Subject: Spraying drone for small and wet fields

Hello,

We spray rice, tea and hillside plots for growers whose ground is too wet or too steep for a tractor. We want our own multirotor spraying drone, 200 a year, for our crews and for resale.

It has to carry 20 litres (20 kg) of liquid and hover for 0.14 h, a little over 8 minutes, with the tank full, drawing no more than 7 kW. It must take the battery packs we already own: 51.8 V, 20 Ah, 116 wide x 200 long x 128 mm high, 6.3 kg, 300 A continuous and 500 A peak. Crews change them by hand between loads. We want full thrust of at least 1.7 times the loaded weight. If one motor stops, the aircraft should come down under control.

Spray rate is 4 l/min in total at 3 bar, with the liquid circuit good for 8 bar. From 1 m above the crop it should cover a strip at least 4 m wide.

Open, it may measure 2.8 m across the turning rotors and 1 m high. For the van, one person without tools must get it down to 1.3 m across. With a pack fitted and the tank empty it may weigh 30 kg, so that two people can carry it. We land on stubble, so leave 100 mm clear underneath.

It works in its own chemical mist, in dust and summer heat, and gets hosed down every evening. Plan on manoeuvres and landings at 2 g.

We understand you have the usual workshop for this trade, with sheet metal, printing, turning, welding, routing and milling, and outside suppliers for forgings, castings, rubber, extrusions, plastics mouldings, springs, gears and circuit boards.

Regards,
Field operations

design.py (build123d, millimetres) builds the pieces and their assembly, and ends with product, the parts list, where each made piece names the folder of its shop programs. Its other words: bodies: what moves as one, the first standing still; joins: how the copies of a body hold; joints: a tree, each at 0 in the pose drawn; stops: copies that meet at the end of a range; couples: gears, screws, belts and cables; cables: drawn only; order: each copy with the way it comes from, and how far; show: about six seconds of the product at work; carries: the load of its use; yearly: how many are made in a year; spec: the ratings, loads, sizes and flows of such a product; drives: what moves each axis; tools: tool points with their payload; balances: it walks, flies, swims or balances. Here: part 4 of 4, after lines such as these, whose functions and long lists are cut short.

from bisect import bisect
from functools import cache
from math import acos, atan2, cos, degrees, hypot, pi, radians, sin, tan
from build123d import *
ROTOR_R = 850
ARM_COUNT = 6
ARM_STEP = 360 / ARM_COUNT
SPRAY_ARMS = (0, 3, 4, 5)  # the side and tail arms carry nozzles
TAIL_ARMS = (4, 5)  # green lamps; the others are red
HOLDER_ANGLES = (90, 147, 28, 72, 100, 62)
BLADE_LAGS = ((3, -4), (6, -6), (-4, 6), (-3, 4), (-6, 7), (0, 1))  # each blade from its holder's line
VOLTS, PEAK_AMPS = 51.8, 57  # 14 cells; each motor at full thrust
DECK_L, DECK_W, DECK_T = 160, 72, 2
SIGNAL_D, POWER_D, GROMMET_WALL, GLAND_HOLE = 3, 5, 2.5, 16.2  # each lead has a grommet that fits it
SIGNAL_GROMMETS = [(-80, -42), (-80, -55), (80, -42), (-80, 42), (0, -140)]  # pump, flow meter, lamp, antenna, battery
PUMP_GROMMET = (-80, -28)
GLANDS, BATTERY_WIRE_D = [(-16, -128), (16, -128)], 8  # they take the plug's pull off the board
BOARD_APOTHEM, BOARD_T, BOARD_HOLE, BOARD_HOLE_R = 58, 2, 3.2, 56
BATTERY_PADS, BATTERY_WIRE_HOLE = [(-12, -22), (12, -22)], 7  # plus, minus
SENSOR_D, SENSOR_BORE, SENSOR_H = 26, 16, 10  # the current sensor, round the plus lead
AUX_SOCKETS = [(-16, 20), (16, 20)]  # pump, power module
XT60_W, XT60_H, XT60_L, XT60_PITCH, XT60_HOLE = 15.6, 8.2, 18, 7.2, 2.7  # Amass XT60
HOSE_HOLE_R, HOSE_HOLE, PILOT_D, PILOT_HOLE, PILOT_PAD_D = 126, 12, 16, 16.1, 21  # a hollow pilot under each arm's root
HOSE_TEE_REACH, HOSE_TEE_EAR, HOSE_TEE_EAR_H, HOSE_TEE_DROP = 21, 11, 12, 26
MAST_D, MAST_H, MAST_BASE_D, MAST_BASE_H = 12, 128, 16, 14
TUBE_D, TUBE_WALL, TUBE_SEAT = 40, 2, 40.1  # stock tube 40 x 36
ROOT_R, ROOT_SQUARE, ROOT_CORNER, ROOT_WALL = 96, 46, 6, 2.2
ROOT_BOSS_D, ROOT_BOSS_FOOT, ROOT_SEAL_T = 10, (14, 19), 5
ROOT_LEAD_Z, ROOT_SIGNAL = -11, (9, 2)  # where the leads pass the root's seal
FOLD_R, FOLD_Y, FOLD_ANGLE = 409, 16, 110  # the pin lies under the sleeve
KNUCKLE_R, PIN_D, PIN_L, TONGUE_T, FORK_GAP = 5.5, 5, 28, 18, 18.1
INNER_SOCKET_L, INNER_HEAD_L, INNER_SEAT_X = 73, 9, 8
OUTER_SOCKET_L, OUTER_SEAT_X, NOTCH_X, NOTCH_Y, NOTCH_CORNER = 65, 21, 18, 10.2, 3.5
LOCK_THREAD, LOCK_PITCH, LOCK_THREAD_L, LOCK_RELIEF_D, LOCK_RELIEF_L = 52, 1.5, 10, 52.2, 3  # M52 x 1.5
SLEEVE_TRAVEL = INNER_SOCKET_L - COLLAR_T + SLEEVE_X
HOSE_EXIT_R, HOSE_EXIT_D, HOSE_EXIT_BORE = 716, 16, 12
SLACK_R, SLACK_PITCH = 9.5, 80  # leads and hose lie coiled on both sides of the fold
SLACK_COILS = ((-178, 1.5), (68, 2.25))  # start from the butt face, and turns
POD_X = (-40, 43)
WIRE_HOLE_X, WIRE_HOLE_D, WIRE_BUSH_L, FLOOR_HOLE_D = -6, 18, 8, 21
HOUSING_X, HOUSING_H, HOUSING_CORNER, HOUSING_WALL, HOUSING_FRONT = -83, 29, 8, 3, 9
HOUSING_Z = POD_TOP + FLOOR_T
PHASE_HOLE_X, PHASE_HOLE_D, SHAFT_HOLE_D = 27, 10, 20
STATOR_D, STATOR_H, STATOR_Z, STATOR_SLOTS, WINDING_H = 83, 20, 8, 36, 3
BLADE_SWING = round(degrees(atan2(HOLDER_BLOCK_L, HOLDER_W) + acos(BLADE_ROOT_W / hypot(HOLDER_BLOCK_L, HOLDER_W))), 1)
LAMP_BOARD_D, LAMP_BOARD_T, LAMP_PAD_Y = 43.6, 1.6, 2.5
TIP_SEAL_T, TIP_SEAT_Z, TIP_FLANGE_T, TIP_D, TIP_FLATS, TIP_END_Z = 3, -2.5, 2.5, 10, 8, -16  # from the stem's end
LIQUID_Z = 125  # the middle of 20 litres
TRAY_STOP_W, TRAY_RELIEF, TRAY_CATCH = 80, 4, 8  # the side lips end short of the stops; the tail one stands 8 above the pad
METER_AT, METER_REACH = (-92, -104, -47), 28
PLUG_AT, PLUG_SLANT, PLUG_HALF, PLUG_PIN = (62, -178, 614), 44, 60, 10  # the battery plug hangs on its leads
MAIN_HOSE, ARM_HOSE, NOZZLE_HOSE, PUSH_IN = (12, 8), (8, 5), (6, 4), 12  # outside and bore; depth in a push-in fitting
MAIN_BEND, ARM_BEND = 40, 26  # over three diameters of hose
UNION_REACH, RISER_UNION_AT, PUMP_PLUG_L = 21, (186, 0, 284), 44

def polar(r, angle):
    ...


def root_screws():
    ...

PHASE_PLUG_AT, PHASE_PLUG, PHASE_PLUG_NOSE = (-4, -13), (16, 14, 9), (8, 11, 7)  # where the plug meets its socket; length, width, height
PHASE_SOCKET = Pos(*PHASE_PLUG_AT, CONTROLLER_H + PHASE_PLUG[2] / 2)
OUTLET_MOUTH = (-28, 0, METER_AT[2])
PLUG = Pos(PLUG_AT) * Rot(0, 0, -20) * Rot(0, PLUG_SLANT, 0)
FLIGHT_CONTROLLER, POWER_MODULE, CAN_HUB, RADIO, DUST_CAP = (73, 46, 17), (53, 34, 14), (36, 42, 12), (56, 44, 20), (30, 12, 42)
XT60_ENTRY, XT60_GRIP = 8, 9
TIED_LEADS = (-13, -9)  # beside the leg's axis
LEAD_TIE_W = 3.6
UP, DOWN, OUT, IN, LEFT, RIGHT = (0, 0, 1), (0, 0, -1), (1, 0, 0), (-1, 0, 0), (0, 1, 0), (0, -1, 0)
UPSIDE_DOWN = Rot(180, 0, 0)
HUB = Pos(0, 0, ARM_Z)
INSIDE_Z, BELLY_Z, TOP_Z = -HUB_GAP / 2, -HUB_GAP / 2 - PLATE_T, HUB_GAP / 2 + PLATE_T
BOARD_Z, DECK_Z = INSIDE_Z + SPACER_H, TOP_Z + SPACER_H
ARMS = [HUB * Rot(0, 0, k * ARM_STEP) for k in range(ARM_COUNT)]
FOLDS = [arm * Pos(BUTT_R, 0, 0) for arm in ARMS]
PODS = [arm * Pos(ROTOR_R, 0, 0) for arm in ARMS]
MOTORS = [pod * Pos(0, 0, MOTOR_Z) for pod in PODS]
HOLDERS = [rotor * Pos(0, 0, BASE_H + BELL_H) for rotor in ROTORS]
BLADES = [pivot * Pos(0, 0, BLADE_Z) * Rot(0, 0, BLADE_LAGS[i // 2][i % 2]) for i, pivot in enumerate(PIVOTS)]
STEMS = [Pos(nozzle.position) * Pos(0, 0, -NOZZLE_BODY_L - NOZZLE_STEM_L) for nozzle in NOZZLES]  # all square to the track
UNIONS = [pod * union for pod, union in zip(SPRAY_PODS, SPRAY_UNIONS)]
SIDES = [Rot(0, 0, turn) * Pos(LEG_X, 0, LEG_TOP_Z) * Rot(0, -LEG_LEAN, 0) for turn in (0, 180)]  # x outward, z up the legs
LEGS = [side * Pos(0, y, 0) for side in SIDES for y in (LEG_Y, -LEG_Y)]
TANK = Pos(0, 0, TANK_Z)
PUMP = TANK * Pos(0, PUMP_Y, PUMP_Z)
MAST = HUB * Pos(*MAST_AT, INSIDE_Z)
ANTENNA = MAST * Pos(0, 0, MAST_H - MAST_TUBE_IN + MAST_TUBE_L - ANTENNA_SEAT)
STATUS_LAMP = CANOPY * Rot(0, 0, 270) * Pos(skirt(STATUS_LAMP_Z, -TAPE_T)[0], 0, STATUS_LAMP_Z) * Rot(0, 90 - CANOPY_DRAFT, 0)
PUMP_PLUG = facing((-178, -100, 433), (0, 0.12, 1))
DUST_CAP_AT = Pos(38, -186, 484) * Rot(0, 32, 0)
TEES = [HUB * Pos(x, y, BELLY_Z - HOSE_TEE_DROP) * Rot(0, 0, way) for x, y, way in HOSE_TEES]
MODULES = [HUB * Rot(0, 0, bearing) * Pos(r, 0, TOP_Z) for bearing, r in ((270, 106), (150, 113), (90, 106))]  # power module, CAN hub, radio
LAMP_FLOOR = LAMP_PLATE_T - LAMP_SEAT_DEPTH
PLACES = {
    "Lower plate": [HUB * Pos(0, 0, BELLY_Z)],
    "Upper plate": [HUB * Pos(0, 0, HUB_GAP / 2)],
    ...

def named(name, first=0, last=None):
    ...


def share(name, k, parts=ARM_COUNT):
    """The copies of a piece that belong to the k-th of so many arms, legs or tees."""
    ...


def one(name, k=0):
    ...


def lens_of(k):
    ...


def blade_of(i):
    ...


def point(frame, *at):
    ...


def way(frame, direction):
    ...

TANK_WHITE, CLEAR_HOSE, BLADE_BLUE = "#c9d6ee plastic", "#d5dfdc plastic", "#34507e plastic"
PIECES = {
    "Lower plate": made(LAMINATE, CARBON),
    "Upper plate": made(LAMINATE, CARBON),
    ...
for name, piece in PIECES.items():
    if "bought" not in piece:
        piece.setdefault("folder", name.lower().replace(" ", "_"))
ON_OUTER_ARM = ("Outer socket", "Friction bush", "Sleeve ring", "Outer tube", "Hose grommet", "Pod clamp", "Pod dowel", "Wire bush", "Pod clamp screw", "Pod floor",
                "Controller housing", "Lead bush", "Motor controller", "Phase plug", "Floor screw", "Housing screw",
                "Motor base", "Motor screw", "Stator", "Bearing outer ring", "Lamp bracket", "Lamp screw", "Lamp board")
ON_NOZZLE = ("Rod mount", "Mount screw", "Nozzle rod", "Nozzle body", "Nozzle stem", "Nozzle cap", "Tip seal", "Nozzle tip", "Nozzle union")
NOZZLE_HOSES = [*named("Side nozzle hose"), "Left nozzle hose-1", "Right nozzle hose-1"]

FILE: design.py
ON_ROTOR = ("Bell", "Magnet ring", "Motor shaft", "Bearing inner ring", "Distance sleeve", "Shaft washer", "Shaft screw", "Blade holder", "Holder cap",
            "Holder screw", "Blade bolt", "Blade washer", "Blade spring")
# The lock: 15 N m by hand pulls the butt faces together with about 2.7 kN; the sleeve's bore lies close on both heads and bridges them under greater
# moments. The O-ring drags in its last two turns, but a catch, still to be worked out, must keep it from working loose. Unlocked, the friction bush holds the arm with about 3 N m.
# The sleeve turns and slides on the inner socket, and stays there when the arm folds; its thread on the outer socket couples turn and slide.
SLEEVE_BACK = -round(SLEEVE_TRAVEL / LOCK_PITCH * 360)  # it leaves its thread after six turns and slides the rest, up to the collar


def blade_name(i):
    return f"blade {i // 2 + 1}{'ab'[i % 2]}"


def parked(k, turns=0):
    """Rotor k with its holder across the arm, and both blades laid back along it."""
    turn = (90 + k * ARM_STEP - HOLDER_ANGLES[k] + 180) % 360 - 180
    return {f"rotor {k + 1}": turn + 360 * turns, blade_name(2 * k): 90 - BLADE_LAGS[k][0], blade_name(2 * k + 1): -90 - BLADE_LAGS[k][1]}


BODIES, JOINTS, COUPLES, STOPS, JOINS, DRIVES = {"frame": ["Lower plate-1"], "pump shaft": ["Pump rotor-1"]}, [], [], [], [], []
for k in range(ARM_COUNT):
    n, beside = k + 1, (k + 1) % ARM_COUNT + 1
    arm, sleeve, rotor = f"outer arm {n}", f"sleeve {n}", f"propeller {n}"
    BODIES[arm] = [*(copy for name in ON_OUTER_ARM for copy in share(name, k)), lens_of(k), one("Tube collar", 2 * k + 1), one("Collar screw", 2 * k + 1),
                   *share("Peg screw", k)[2:],
                   *(copy for name in ON_NOZZLE if k in SPRAY_ARMS for copy in share(name, SPRAY_ARMS.index(k), len(SPRAY_ARMS))),
                   *(line for line, on_arm in zip(NOZZLE_HOSES, SPRAY_ARMS) if on_arm == k)]
    BODIES[sleeve] = [one("Lock sleeve", k)]
    BODIES[rotor] = [copy for name in ON_ROTOR for copy in share(name, k)]
    before_folding = {f"lock {n}.turn": SLEEVE_BACK, f"lock {beside}.turn": SLEEVE_BACK,
                      **{joint: value for j in range(3) for joint, value in parked((k + j) % ARM_COUNT).items()}, f"fold {beside}": 60}
    JOINTS += [{"name": f"lock {n}", "type": "turn-slide", "on": "frame", "moves": sleeve, "at": point(FOLDS[k]), "axis": way(ARMS[k], OUT),
                "range": {"slide": [-SLEEVE_TRAVEL, 0], "turn": [SLEEVE_BACK, 0]}, "holds_by": [one("Sleeve ring", k), one("Lock sleeve", k)]},
               {"name": f"fold {n}", "type": "hinge", "on": "frame", "moves": arm, "at": point(FOLDS[k], KNUCKLE_R, FOLD_Y, 0), "axis": UP,
                "range": [0, FOLD_ANGLE], "after": before_folding,
                "holds_by": [one("Friction bush", k), one("Hinge pin", k)]},
               {"name": f"rotor {n}", "type": "hinge", "on": arm, "moves": rotor, "at": point(MOTORS[k]), "axis": UP}]
    STOPS += [{"joint": f"fold {n}", "at": at, "between": [one("Outer socket", k), one("Inner socket", k)]} for at in (0, FOLD_ANGLE)]
    COUPLES.append({"follows": f"lock {n}.slide", "drive": f"lock {n}.turn", "ratio": LOCK_PITCH / 360, "between": [one("Lock sleeve", k), one("Outer socket", k)]})
    DRIVES.append({"joint": f"rotor {n}", "by": [one("Stator", k), one("Magnet ring", k)], "rated": 3.4, "peak": 7, "speed": 4200 * 6, "brake": False})
    for i in (2 * k, 2 * k + 1):
        ends = [end * BLADE_SWING - BLADE_LAGS[k][i % 2] for end in (-1, 1)]
        BODIES[f"blade body {i + 1}"] = [blade_of(i), one("Blade bush", i)]
        JOINTS.append({"name": blade_name(i), "type": "hinge", "on": rotor, "moves": f"blade body {i + 1}", "at": point(BLADES[i]), "axis": UP, "range": ends,
                       "holds_by": [one("Blade washer", 2 * i + 1), blade_of(i)]})
        STOPS += [{"joint": blade_name(i), "at": at, "between": [blade_of(i), one("Blade holder", k)]} for at in ends]
        JOINS += [[one("Bearing outer ring", i), one("Motor base", k), "press"], [one("Bearing inner ring", i), one("Motor shaft", k), "press"],
                  [one("Blade bush", i), blade_of(i), "press"]]
    # Glue is epoxy at the stator and in both sockets, thermal adhesive under the controller, threadlocker at the shaft's screw and sealant at lamp and root.
    # The magnet ring is pressed on the bell's bare spigot and shoulder with a retaining compound good for 150 C.
    JOINS += [[one("Tube collar", 2 * k), one("Inner socket", k), "clamp"], [one("Tube collar", 2 * k + 1), one("Outer socket", k), "clamp"],
              *([one(a, k), one(b, k), how] for a, b, how in (
                  ("Root collar", "Inner arm", "press"), ("Inner socket", "Inner arm", "glue"), ("Outer socket", "Outer tube", "glue"),
                  ("Hinge pin", "Inner socket", "press"), ("Friction bush", "Outer socket", "press"), ("Root seal", "Inner arm", "glue"),
                  ("Pod dowel", "Pod clamp", "press"), ("Phase plug", "Motor controller", "press"),
                  ("Pod clamp", "Outer tube", "clamp"), ("Motor controller", "Pod floor", "glue"), ("Stator", "Motor base", "glue"),
                  ("Magnet ring", "Bell", "press"), ("Magnet ring", "Bell", "glue"),
                  ("Motor shaft", "Bell", "press"), ("Shaft screw", "Motor shaft", "glue"), ("Lamp board", "Lamp bracket", "glue"),
                  ("Lead bush", "Controller housing", "press"), ("Wire bush", "Pod clamp", "press"), ("Pilot bush", "Inner arm", "press"))),
              [lens_of(k), one("Lamp bracket", k), "glue"], [one("Arm socket", k), "Power board-1", "solder"],
              [one("Arm plug", k), one("Arm socket", k), "press"]]  # plugs hold by their sprung contacts, and pull out by hand
JOINTS.append({"name": "pump", "type": "hinge", "on": "frame", "moves": "pump shaft", "at": point(PUMP), "axis": LEFT})
DRIVES.append({"joint": "pump", "by": ["Pump-1", "Pump rotor-1"], "rated": 0.16, "peak": 0.3, "speed": 3500 * 6, "brake": False})

TEE_TUBES = [*((one("Skid", i // 2), one("Leg", i)) for i in range(4)), *((one("Leg", i), one("Side brace", i // 2)) for i in range(4)),
             *((one("Side brace", i), "Cross brace-1") for i in range(2))]
HOSE_ENDS = [("Sump hose-1", "Outlet cap-1", "Flow meter-1"), ("Suction hose-1", "Flow meter-1", "Pump-1"), ("Riser hose-1", "Pump-1", "Riser union-1"),
             ("Feed hose-1", "Riser union-1", "Hose tee-1"), ("Link hose-1", "Hose tee-1", "Hose tee-2"), ("Link hose-2", "Hose tee-1", "Hose tee-3"),
             *zip(NOZZLE_HOSES, named("Nozzle union"), named("Nozzle body"))]
JOINS += [*([half, pipe, "clamp"] for i, pipes in enumerate(TEE_TUBES) for half in share("Tee half", i, len(TEE_TUBES)) for pipe in pipes),
          *([line, fitting, "press"] for line, *fittings in HOSE_ENDS for fitting in fittings),  # held by the fitting's toothed collet and O-ring
          *([one(a, i), one(b, i), how] for i in range(4)
            for a, b, how in (("Tank clamp", "Leg", "clamp"), ("Nozzle rod", "Rod mount", "glue"), ("Nozzle body", "Nozzle rod", "glue"),
                              ("Nozzle stem", "Nozzle body", "press"), ("Nozzle cap", "Nozzle stem", "snap"))),
          *([one(a, i), one("Skid", i // 2), "press"] for i in range(4) for a in ("Skid foam", "Skid plug")),
          *([insert, "Tank-1", "weld"] for insert in named("Tank insert")),  # spin welded, like the necks
          *([tie, "Leg-3", "tie"] for tie in named("Cable tie")), *([seal, "Lower plate-1", "glue"] for seal in named("Canopy seal")),
          ["Filler neck-1", "Tank-1", "weld"], ["Outlet neck-1", "Tank-1", "weld"], ["Battery plug-1", "Battery lead-1", "press"],
          ["Battery lead-1", "Battery-1", "glue"],  # the pack is sold with its lead soldered and potted in
          ["Battery-1", "Battery pad-1", "rests"],  # between the tray's four walls; the strap pulls it down on the pad
          # Modules, sensor, lamp, seal and pad are on adhesive tape; mast and nozzle rods are set in epoxy, in jigs that square them to the track.
          *([one(a), one(b), "glue"] for a, b in (("Flight controller", "Deck"), ("Power module", "Upper plate"), ("CAN hub", "Upper plate"),
                                                  ("Radio", "Upper plate"), ("Status lamp", "Canopy"),
                                                  ("Current sensor", "Power board"),
                                                  ("Mast tube", "Mast foot"), ("Battery pad", "Battery tray")))]


# ---------------------------------------------------------------- cables and hoses
def course(*stretches):
    """Stretches of (body, frame, points); a point may carry its direction as three more numbers, else it runs from the last point to the next."""
    marks = [(body, Vector(point(frame, *p[:3])), way(frame, p[3:]) if p[3:] else None) for body, frame, points in stretches for p in points]
    through = []
    for i, (body, at, heading) in enumerate(marks):
        chords = [(marks[j + 1][1] - marks[j][1]).normalized() for j in (i - 1, i) if 0 <= j < len(marks) - 1]
        through.append([body, list(at), heading or [round(v, 4) for v in sum(chords, Vector()).normalized()]])
    return through


def cable(d, finish, *stretches):
    return {"d": d, "finish": finish, "through": course(*stretches)}


def fixed(frame, *points):
    return "frame", frame, points


def coil(start, turns, phase, y, z):
    """Points of a line that lies at (y, z) in a bundle, which is wound loosely round the arm's axis."""
    points = []
    for quarter in range(round(4 * turns) + 1):
        (across_y, across_z), (way_y, way_z) = polar(SLACK_R, phase + 90 * quarter), polar(2 * pi * SLACK_R, phase + 90 * quarter + 90)
        points.append((start + SLACK_PITCH * quarter / 4, y + across_y, z + across_z, SLACK_PITCH, way_y, way_z))
    return points


def through_fold(k, y, z):
    """The braided bundle crosses the fold with its hose outermost, 26 from the pin. Folding draws 50 mm from the two coils, which hold 74."""
    inner, outer = SLACK_COILS
    return (fixed(FOLDS[k], *coil(*inner, -55, y, z), (-INNER_SEAT_X, BUNDLE_Y + y, z, *OUT)),
            (f"outer arm {k + 1}", FOLDS[k], [(OUTER_SEAT_X, BUNDLE_Y + y, z, *OUT), *coil(*outer, 240, y, z)]))


# Supply: the 51.8 V battery (300 A, 500 A peak) feeds the power board through the anti-spark plug (250 A, 400 A peak) and 6 AWG silicone leads; pulling
# this plug cuts all drives. Hover with a full tank draws 135 A, 150 A with the pack run down; six rotors at full thrust, twice the weight, draw 342 A.
# The flight controller reads the total from a Hall sensor round the plus lead, and cell voltages and temperature from the battery's CAN lead.
# 51.8 V rail: six XT60 sockets, each to one motor controller (22 A in hover, 57 A at 150 N of thrust); an XT30 behind a 4 A fuse to the
# pump (1.2 A); an XT30 behind a 2 A fuse to the power module (0.6 A). The arms have no fuses, which could stop a rotor in flight.
# Each motor controller: three phase leads with a keyed plug to its stator (73 A peak); a 12 V pair (40 mA) to its lamp board; a signal lead from the
# flight controller.
# 5 V and 12 V rails: from the power module (30 W) to the flight controller, and on to radio, CAN hub, antenna, status lamp, current sensor and flow meter.
# The pump has its own controller, commanded by pulse width from the flight controller. There are no brakes or encoders.
RED, BLACK_LEAD = "#e01828 plastic", "black rubber"
WORLD, PLUG_Z, AVIONICS_Z = Pos(), BOARD_Z + BOARD_T + XT60_H / 2, DECK_Z + DECK_T + 8
BUNDLE_Y, HOSE_IN_BUNDLE, POWER_IN_BUNDLE, SIGNAL_IN_BUNDLE = -6, (-4, 0), (2.5, 2.8), (6.5, 0)
EXIT_X, TIE_R, GATHER_R, PHASE_BEND = HOSE_EXIT_R - ROTOR_R, ROOT_R - ROOT_SEAL_T - LEAD_TIE_W, 180, 14
CABLES = []
for k in range(ARM_COUNT):
    arm, side = f"outer arm {k + 1}", 1 if k < 4 else -1
    for y, finish in ((1, RED), (-1, BLACK_LEAD)):
        across_y, across_z = POWER_IN_BUNDLE[0], y * POWER_IN_BUNDLE[1]
        CABLES.append(cable(POWER_D, finish,
                            fixed(ARMS[k], (BOARD_APOTHEM + XT60_GRIP, y * XT60_PITCH / 2, PLUG_Z, *OUT), (TIE_R, y * POWER_D / 2, ROOT_LEAD_Z, *OUT),
                                  (ROOT_R, y * POWER_D / 2, ROOT_LEAD_Z, *OUT), (HOSE_HOLE_R, y * 7, ROOT_LEAD_Z, *OUT), (GATHER_R, across_y, across_z - 8, *OUT)),
                            *through_fold(k, across_y, across_z),
                            (arm, PODS[k], [(EXIT_X, 5, 8 + across_z, *OUT), (WIRE_HOLE_X - 19, y * 3, 2.5, *OUT), (WIRE_HOLE_X, y * 3, 21.5, *UP),
                                            (WIRE_HOLE_X, y * 3, HOUSING_Z, *UP)])))
        CABLES.append(cable(1.6, finish, (arm, PODS[k],
                                          [(WIRE_HOLE_X + 6, y * 1.5, HOUSING_Z, *DOWN), (WIRE_HOLE_X + 6, y * 1.5, 16, *DOWN),
                                           (WIRE_HOLE_X + 22, y * LAMP_PAD_Y, 0, *OUT),
                                           (POD_X[1] + LAMP_FLOOR, y * LAMP_PAD_Y, 0, *OUT)])))
    port = (28, 12, -12, -28, -14, 14)[k]
    CABLES.append(cable(SIGNAL_D, "white plastic",
                        fixed(HUB, (port, side * FLIGHT_CONTROLLER[1] / 2, AVIONICS_Z, 0, side, 0), (port, side * 36, AVIONICS_Z, 0, side, 0),
                              (port, side * 48, AVIONICS_Z - 12, *DOWN), (port, side * 48, 26, *DOWN)),
                        fixed(ARMS[k], (ROOT_R - ROOT_SEAL_T, *ROOT_SIGNAL, *OUT), (HOSE_HOLE_R, *ROOT_SIGNAL, *OUT), (GATHER_R, SIGNAL_IN_BUNDLE[0], -8, *OUT)),
                        *through_fold(k, *SIGNAL_IN_BUNDLE),
                        (arm, PODS[k], [(EXIT_X, 9, 8, *OUT), (WIRE_HOLE_X - 19, 0, 7.5, *OUT), (WIRE_HOLE_X - 4, 0, 20, *UP), (WIRE_HOLE_X - 4, 0, HOUSING_Z, *UP)])))
    # The phase leads lie in a loop, so that the floor can be let down 100 mm and their plug pulled.
    (plug_x, plug_y), level = PHASE_PLUG_AT, PHASE_SOCKET.position.Z
    loop = Vector(plug_x - PHASE_PLUG[0] - 2, plug_y + PHASE_BEND)
    for (y, z), finish in zip((polar(2.1, a) for a in (90, 210, 330)), (RED, "yellow plastic", BLACK_LEAD)):
        CABLES.append(cable(3.5, finish, (arm, PODS[k] * Pos(0, 0, HOUSING_Z),
                                          [(plug_x - PHASE_PLUG[0], plug_y - y, level + z, *IN), (loop.X, plug_y - y, level + z, *IN),
                                           (loop.X - PHASE_BEND - y, loop.Y, level + z, *LEFT), (loop.X, loop.Y + PHASE_BEND + y, level + z, *OUT),
                                           (PHASE_HOLE_X - PHASE_BEND, 3 + y, level + z - 1, 1, -0.25, 0), (PHASE_HOLE_X - z, y, HOUSING_H - HOUSING_WALL, *UP),
                                           (PHASE_HOLE_X - z, y, HOUSING_H + STATOR_Z - WINDING_H, *UP)])))

for i, k in enumerate(SPRAY_ARMS):
    arm, tee, end = f"outer arm {k + 1}", TEES[(1, 2, 2, 1)[i]], (-1, 1, -1, 1)[i]
    foot = Vector(HOSE_HOLE_R - 0.7, 0, BELLY_Z - HOSE_TEE_DROP)
    CABLES.append(cable(ARM_HOSE[0], CLEAR_HOSE, fixed(tee, (0, end * (HOSE_TEE_REACH - PUSH_IN), 0, 0, end, 0), (0, end * HOSE_TEE_REACH, 0, 0, end, 0)),
                        fixed(HUB, (tee.position.X, (ARMS[k] * Pos(foot)).position.Y + ARM_BEND, foot.Z, *RIGHT)) if k in TAIL_ARMS
                        else fixed(ARMS[k], (HOSE_HOLE_R / 2 + ARM_BEND, 0, foot.Z, *OUT), (foot.X - ARM_BEND, 0, foot.Z, *OUT)),
                        fixed(ARMS[k], (foot.X, 0, BELLY_Z, *UP), (foot.X + ARM_BEND, 0, BELLY_Z + ARM_BEND, *OUT), (GATHER_R, HOSE_IN_BUNDLE[0], -8, *OUT)),
                        *through_fold(k, *HOSE_IN_BUNDLE), (arm, PODS[k], [(EXIT_X, 0, (TUBE_WALL - TUBE_D) / 2, 0.5, 0, -0.87)]),
                        (arm, UNIONS[i], [(0, 0, -UNION_REACH, *UP), (0, 0, PUSH_IN - UNION_REACH, *UP)])))

for (x, y), (pad_x, pad_y), z, finish in zip(GLANDS, BATTERY_PADS, (1, -1), (RED, BLACK_LEAD)):
    CABLES.append(cable(BATTERY_WIRE_D, finish,
                        fixed(HUB, (pad_x, pad_y, BOARD_Z + BOARD_T, *UP), (pad_x, pad_y, -5, *UP), (pad_x, pad_y - 26, 21, *RIGHT), (x, y + 26, 21, *RIGHT),
                              (x, y, INSIDE_Z + 22, *DOWN), (x, y, INSIDE_Z - 5, *DOWN)),
                        fixed(PLUG, (-PLUG_HALF, 2, -5 * z, *OUT))))
    aux_x, aux_y = AUX_SOCKETS[1]
    CABLES.append(cable(2.5, finish, fixed(HUB, (aux_x + 2.5 * z, aux_y, BOARD_Z + BOARD_T, *UP), (aux_x + 2.5 * z, aux_y - 22, 24, *RIGHT), (2.5 * z, -52, 32),
                                           (2.5 * z, -79.5, TOP_Z + 8, *RIGHT))))
CABLES.append(cable(2, BLACK_LEAD, fixed(PLUG, (6, 0, -24, *DOWN)), fixed(DUST_CAP_AT, (0, 0, DUST_CAP[2], *DOWN))))

half_l, half_w = FLIGHT_CONTROLLER[0] / 2, FLIGHT_CONTROLLER[1] / 2
PUMP_SIGNAL_AT, METER_LEAD_AT, LAMP_LEAD_AT, ANTENNA_LEAD_AT, BATTERY_DATA_AT = SIGNAL_GROMMETS
down_leg = lambda dx, dy: fixed(LEGS[2] * UPSIDE_DOWN, (TIED_LEADS[0] + dx, TIED_LEADS[1] + dy, 84, *UP), (TIED_LEADS[0] + dx, TIED_LEADS[1] + dy, 220, *UP))
out_of_hub = lambda at: fixed(HUB, (*at, INSIDE_Z + 2, *DOWN), (*at, BELLY_Z - 2, *DOWN))
from_controller = lambda x: fixed(HUB, (x, -half_w, AVIONICS_Z, *RIGHT), (x, -34, AVIONICS_Z, *RIGHT), (x, -44, AVIONICS_Z - 10, *DOWN))
CABLES += [
    cable(3.5, BLACK_LEAD, fixed(MODULES[0], (-12, 8, POWER_MODULE[2], *UP)), fixed(HUB, (4, -72, 60), (0, -half_w, AVIONICS_Z, *LEFT))),
    cable(3.5, BLACK_LEAD, fixed(HUB, (0, half_w, AVIONICS_Z, *LEFT)), fixed(MODULES[2], (-RADIO[0] / 2, 0, 14, *OUT))),
    cable(3.5, BLACK_LEAD, fixed(HUB, (-half_l, 10, AVIONICS_Z, *IN), (-78, 34, 59)), fixed(MODULES[1], (-4, 10, CAN_HUB[2], *DOWN))),
    cable(SIGNAL_D, BLACK_LEAD, fixed(MODULES[1], (-4, -10, CAN_HUB[2], *UP)), fixed(HUB, (-66, 58, 56), (-38, 44, 34, *DOWN), (-54, 42, 4)),
          out_of_hub(ANTENNA_LEAD_AT), fixed(HUB, (-100, 34, -50), (-156, 32, -48)),
          fixed(MAST, (-16, -6, -6, *UP), (-7, -3.5, 40, *UP), (-7, -3.5, MAST_H - 10, *UP)), fixed(ANTENNA, (-11, -5, 0, *UP))),
    cable(SIGNAL_D, BLACK_LEAD, fixed(HUB, (half_l, -8, AVIONICS_Z, *OUT), (54, -24, AVIONICS_Z + 2), (42, -47, 32, *DOWN), (56, -42, 4)), out_of_hub(LAMP_LEAD_AT),
          fixed(HUB, (82, -70, -50), (72, -136, -46), (48, -160, -24), (32, -158, -2)), fixed(STATUS_LAMP, (0, 12.5, 4, *RIGHT))),
    cable(SIGNAL_D, BLACK_LEAD, from_controller(26), fixed(HUB, (26, -44, 16, *DOWN), (14, -70, 0), (0, -100, -2, *RIGHT), (0, -122, -6)), out_of_hub(BATTERY_DATA_AT),
          fixed(PLUG, (-PLUG_HALF, -5, 0, *OUT))),
    cable(2.5, BLACK_LEAD, from_controller(-26), fixed(HUB, (BATTERY_PADS[0][0] - 9, BATTERY_PADS[0][1] - 6, BOARD_Z + BOARD_T + SENSOR_H, *DOWN))),
    cable(POWER_D, BLACK_LEAD, fixed(HUB, (*AUX_SOCKETS[0], BOARD_Z + BOARD_T, *UP), (-32, 6, 12), (-62, -16, 8)), out_of_hub(PUMP_GROMMET), down_leg(-0.5, 2),
          fixed(PUMP_PLUG, (0, 0, PUMP_PLUG_L / 2, *DOWN))),
    cable(SIGNAL_D, "white plastic", fixed(HUB, (-half_l, -4, AVIONICS_Z, *IN), (-60, -24, AVIONICS_Z + 2), (-44, -42, 34, *DOWN), (-60, -42, 6)),
          out_of_hub(PUMP_SIGNAL_AT), down_leg(-3, -1.5), fixed(PUMP_PLUG, (-2, 0, PUMP_PLUG_L / 2, *DOWN))),
    cable(POWER_D, BLACK_LEAD, fixed(PUMP_PLUG, (0, 0, -PUMP_PLUG_L / 2, *DOWN)), fixed(TANK, (-168, -130, 90), (-128, -152, 22), (-70, -156, -6)),
          fixed(PUMP, (-24, -22, 8, *OUT))),
    cable(SIGNAL_D, BLACK_LEAD, fixed(HUB, (-half_l, -12, AVIONICS_Z, *IN), (-50, -25, AVIONICS_Z + 1), (-37, -49, 32, *DOWN), (-56, -52, 6)),
          out_of_hub(METER_LEAD_AT), down_leg(1.5, -2),
          fixed(TANK, (-191, -96, 170), (-174, -118, 62), (-134, -120, -6)), fixed(TANK * Pos(METER_AT), (-4, 0, 12, 0.6, 0, -0.8))),
]


# ---------------------------------------------------------------- order of assembly
def put(copies, frame=WORLD, direction=UP, travel=40):
    return {"put": [copies] if isinstance(copies, str) else copies, "from": way(frame, direction), "travel": travel}


def first(copy):
    return {"put": [copy]}


def each(name, start=0, stop=None, direction=UP, travel=40):
    """One step a copy, each from a direction of its own frame."""
    return [put(copy, place, direction, travel) for copy, place in zip(named(name, start, stop), PLACES[name][start:stop])]


def threaded(*copies):
    return [{"put": [copy], "in_place": "threaded"} for copy in copies]


def group(name, *steps):
    return {"group": name, "steps": list(steps)}


def drive_steps(k):
    """Each rotor is balanced before it goes in; the motor's plug is made up while the floor hangs on the leads."""
    n, mine = k + 1, lambda name: share(name, k)
    bearing = lambda i, direction: put([one("Bearing outer ring", 2 * k + i), one("Bearing inner ring", 2 * k + i)], direction=direction)
    return [group(f"rotor {n}", first(one("Bell", k)), put(mine("Motor shaft"), travel=60), put(mine("Magnet ring"), direction=DOWN, travel=60)),
            group(f"motor {n}", first(one("Motor base", k)), bearing(1, UP), put(mine("Stator")), put(f"@rotor {n}", travel=60),
                  put(mine("Distance sleeve"), direction=DOWN), bearing(0, DOWN), put(mine("Shaft washer"), direction=DOWN),
                  put(mine("Shaft screw"), direction=DOWN)),
            group(f"floor {n}", first(one("Pod floor", k)), put(mine("Motor controller")), put(mine("Phase plug"), ARMS[k], IN, 12)),
            group(f"drive {n}", first(one("Controller housing", k)), put(mine("Lead bush"), direction=DOWN), put(f"@motor {n}"),
                  put(mine("Motor screw"), direction=DOWN, travel=50), put(f"@floor {n}", direction=DOWN, travel=50), put(mine("Floor screw"), direction=DOWN))]


def arm_steps(k):
    """The clamp goes on before the drive, whose leads pass down through it into the tube; they are tied once their plug is home."""
    arm, n, mine = ARMS[k], k + 1, lambda name: share(name, k)
    collar = lambda i: [put(one("Peg screw", 4 * k + 2 * i), arm, LEFT), put(one("Peg screw", 4 * k + 2 * i + 1), arm, RIGHT),
                        put(one("Collar screw", 2 * k + i), arm, RIGHT)]
    return [*drive_steps(k),
            group(f"tongue {n}", first(one("Outer socket", k)), put(mine("Friction bush")), put(mine("Sleeve ring"), arm, IN)),
            group(f"fold {n}", first(one("Inner socket", k)), put(f"@tongue {n}", arm, OUT), put(mine("Hinge pin")), put(mine("Lock sleeve"), arm, IN, 120),
                  put(one("Tube collar", 2 * k), arm, IN), put(one("Tube collar", 2 * k + 1), arm, OUT)),
            group(f"arm {n}", first(one("Inner arm", k)), put(mine("Root collar"), arm, OUT, 260), put(f"@fold {n}", arm, OUT, 80), *collar(0),
                  put(mine("Outer tube"), arm, OUT, 60), *collar(1), put(mine("Hose grommet"), direction=DOWN, travel=15),
                  put(mine("Pod clamp"), arm, OUT, 100), put(mine("Pod dowel")), put(mine("Pod clamp screw"), arm, RIGHT), put(mine("Wire bush")),
                  put(f"@drive {n}"), put(mine("Housing screw"), direction=DOWN, travel=80),
                  put(mine("Lamp bracket"), arm, OUT), put(mine("Lamp screw"), arm, OUT), put(mine("Lamp board"), arm, OUT), put(lens_of(k), arm, OUT),
                  put(mine("Pilot bush"), direction=DOWN), put(mine("Root seal"), arm, IN)),
            put(f"@arm {n}", travel=80), put(share("Root screw", k, 2 * ARM_COUNT), direction=DOWN), put(mine("Arm plug"), arm, OUT, 9),
            {"put": mine("Lead tie"), "in_place": "tied"}]


def nozzle_steps(i):
    name, cap = f"nozzle {i + 1}", f"nozzle cap {i + 1}"
    return [group(cap, first(one("Nozzle cap", i)), put(one("Nozzle tip", i), travel=50), put(one("Tip seal", i))),
            group(name, first(one("Nozzle body", i)), put(one("Nozzle stem", i), direction=DOWN),
                  {**put("@" + cap, direction=DOWN), "turn": {"at": point(STEMS[i]), "axis": UP, "angle": 90}}, put(one("Nozzle rod", i))),
            put(one("Rod mount", i), direction=DOWN), put(share("Mount screw", i, 4), direction=DOWN, travel=80), put("@" + name, direction=DOWN, travel=60),
            *threaded(NOZZLE_HOSES[i]), put(one("Nozzle union", i), UNIONS[i], DOWN, 20)]


def propeller_steps(k):
    """The two blades of a propeller are paired to 0.1 g, and the propeller is balanced."""
    name, washers = f"propeller {k + 1}", share("Blade washer", k)
    return [*(group(blade_name(i), first(blade_of(i)), put(one("Blade bush", i))) for i in (2 * k, 2 * k + 1)),
            group(name, first(one("Blade holder", k)), put(washers[::2]), *(put("@" + blade_name(i)) for i in (2 * k, 2 * k + 1)), put(washers[1::2]),
                  put(share("Blade spring", k)), put(one("Holder cap", k)), put(share("Blade bolt", k))),
            put("@" + name), put(share("Holder screw", k))]


def tee_steps(start, stop):
    return [step for i in range(2 * start, 2 * stop, 2) for step in (*each("Tee half", i, i + 2, travel=25), *each("Tee screw", i, i + 2, travel=25))]


ORDER = [
    first("Lower plate-1"), put(named("Canopy seal")), put([*named("Signal grommet"), "Pump grommet-1"]), put(named("Gland")), put(named("Gland nut"), direction=DOWN),
    put(named("Hub post"), travel=60), put(named("Post screw", 0, 4), direction=DOWN),
    put(named("Spacer", 0, 4)), put(named("Spacer screw", 0, 4), direction=DOWN), put(named("Leg socket"), direction=DOWN),
    put(named("Leg socket screw"), travel=70),
    group("tees", first("Hose tee-1"), put("Link hose-1", direction=OUT), put("Link hose-2", direction=IN), put("Hose tee-2", direction=OUT),
          put("Hose tee-3", direction=IN), put(named("Hose tee screw"), direction=DOWN, travel=50), put(named("Hose tee spacer"))),
    put("@tees", direction=DOWN), put(named("Hose tee nut")),
    group("power board", first("Power board-1"), put(named("Arm socket")), put("Current sensor-1")), put("@power board"), put(named("Board screw", 0, 4)),
    put("Mast foot-1"), put(named("Mast screw"), direction=DOWN),
    *(step for k in range(ARM_COUNT) for step in arm_steps(k)),
    group("upper plate", first("Upper plate-1"), put(named("Spacer", 4)), put(named("Spacer screw", 4), direction=DOWN)),
    put("@upper plate"), put(named("Post screw", 4)), put(named("Root screw", len(root_screws()))),
    put("Deck-1"), put(named("Board screw", 4)), put(["Flight controller-1", "Power module-1", "CAN hub-1", "Radio-1"]),
    *each("Leg", direction=DOWN, travel=60), *each("Leg bolt"), *each("Leg nut", travel=15),
    *(put(clamp, leg, DOWN, 450) for clamp, leg in zip(named("Tank clamp"), LEGS)),
    group("pump", first("Pump bracket-1"), put(["Pump-1", "Pump rotor-1"], direction=DOWN), put(named("Pump screw"))),
    group("tank", first("Tank-1"), *each("Filler neck"), *each("Outlet neck"), *each("Tank insert"),
          put("Outlet gasket-1", direction=DOWN), put("Outlet cap-1", direction=DOWN), put("Filler strainer-1", travel=90),
          put("Filler gasket-1"), put("Filler cap-1"), put("Battery tray-1"), put(named("Strap anchor")), put(named("Insert screw", 0, 8)),
          put("Battery pad-1"),
          put("@pump", direction=RIGHT, travel=150), *each("Insert screw", 8)),
    put("@tank", direction=RIGHT, travel=450), *each("Tank screw"), *each("Tank clamp screw"),
    *each("Side brace", direction=OUT), *tee_steps(4, 8), put("Cross brace-1", direction=DOWN), *tee_steps(8, 10),
    *(put(skid, side, DOWN) for skid, side in zip(named("Skid"), SIDES)), *tee_steps(0, 4), *each("Skid foam", travel=150), *each("Skid plug"),
    *threaded("Sump hose-1"), put("Flow meter-1", direction=RIGHT, travel=20), *threaded("Suction hose-1", "Riser hose-1"), *each("Riser union", travel=30),
    *threaded("Feed hose-1"),
    put("Pump plug-1", direction=IN), *({"put": [tie], "in_place": "tied"} for tie in named("Cable tie")),
    *(step for i in range(len(SPRAY_ARMS)) for step in nozzle_steps(i)),
    put("Canopy-1", travel=200), *each("Sealing washer"), *each("Canopy screw"), *each("Status lamp"), put("Mast tube-1", travel=100), put("Antenna-1"),
    *each("Antenna screw"),
    *(step for k in range(ARM_COUNT) for step in propeller_steps(k)),
    {"put": ["Battery-1", "Battery lead-1"], "path": [[0, 0, TRAY_CATCH + 2], [0, -260, 0]]},
    *threaded("Battery strap-1"), put("Battery plug-1", PLUG, IN, 25),
    put("Dust cap-1", direction=RIGHT),
]

SPIN = [-1 if k % 2 == 0 else 1 for k in range(ARM_COUNT)]
SHOW_TURNS = 5
for_arms = lambda joint, value: {joint.format(k + 1): value for k in range(ARM_COUNT)}
SHOW = [
    {"light": True, "seconds": 0.2},
    {"move": {**{f"rotor {k + 1}": SPIN[k] * 360 for k in range(ARM_COUNT)}, **{blade_name(i): -BLADE_LAGS[i // 2][i % 2] for i in range(2 * ARM_COUNT)}},
     "seconds": 0.8},
    {"move": {**{f"rotor {k + 1}": parked(k, SPIN[k] * SHOW_TURNS)[f"rotor {k + 1}"] for k in range(ARM_COUNT)}, "pump": 1800}, "seconds": 2.6, "steady": True},
    {"move": {**{joint: value for k in range(ARM_COUNT) for joint, value in parked(k).items() if joint.startswith("blade")},
              **for_arms("lock {}.turn", SLEEVE_BACK)}, "seconds": 1},
    {"move": for_arms("fold {}", FOLD_ANGLE), "seconds": 1.6},
]

product = {
    "name": "Six-rotor agricultural sprayer drone, 20 L",
    "yearly": 200,
    "pieces": PIECES,
    "bodies": BODIES,
    "joins": JOINS,
    "joints": JOINTS,
    "stops": STOPS,
    "couples": COUPLES,
    "drives": DRIVES,
    "tools": [{"on": "Tank-1", "at": point(TANK, 0, 0, LIQUID_Z), "payload_kg": 20}],
    "balances": True,
    "cables": CABLES,
    "order": ORDER,
    "show": SHOW,
    "carries": [{"on": ["Tank-1"], "newtons": 200}],
    "spec": {  # 20 kg empty, and the 6.3 kg battery
        "grams": 26300, "volts": VOLTS, "watts": 7000, "run_hours": 0.14,
        # A rotor's full thrust; the vented tank's head at 2 g.
        "loads": [{"on": "Bell-1", "newtons": 150, "way": UP, "at": point(HOLDERS[0])}, {"in": "Tank-1", "bar": 0.06}],
        # From the sump to a tee under the hub; then, beyond an arm's hose, from the union to the tip; each of the four gives 1 l/min at 3 bar.
        "flows": [{"of": "water", "bar": 8, "in": point(TANK, OUTLET_MOUTH[0] + PUSH_IN + 2, *OUTLET_MOUTH[1:]),
                   "out": point(TEES[1], 0, HOSE_TEE_REACH - 2, 0), "bore": 5},
                  {"of": "water", "bar": 8, "in": point(UNIONS[0], 0, 0, 2 - UNION_REACH), "out": point(STEMS[0], 0, 0, TIP_END_Z + 3), "bore": 1}],
    },
}
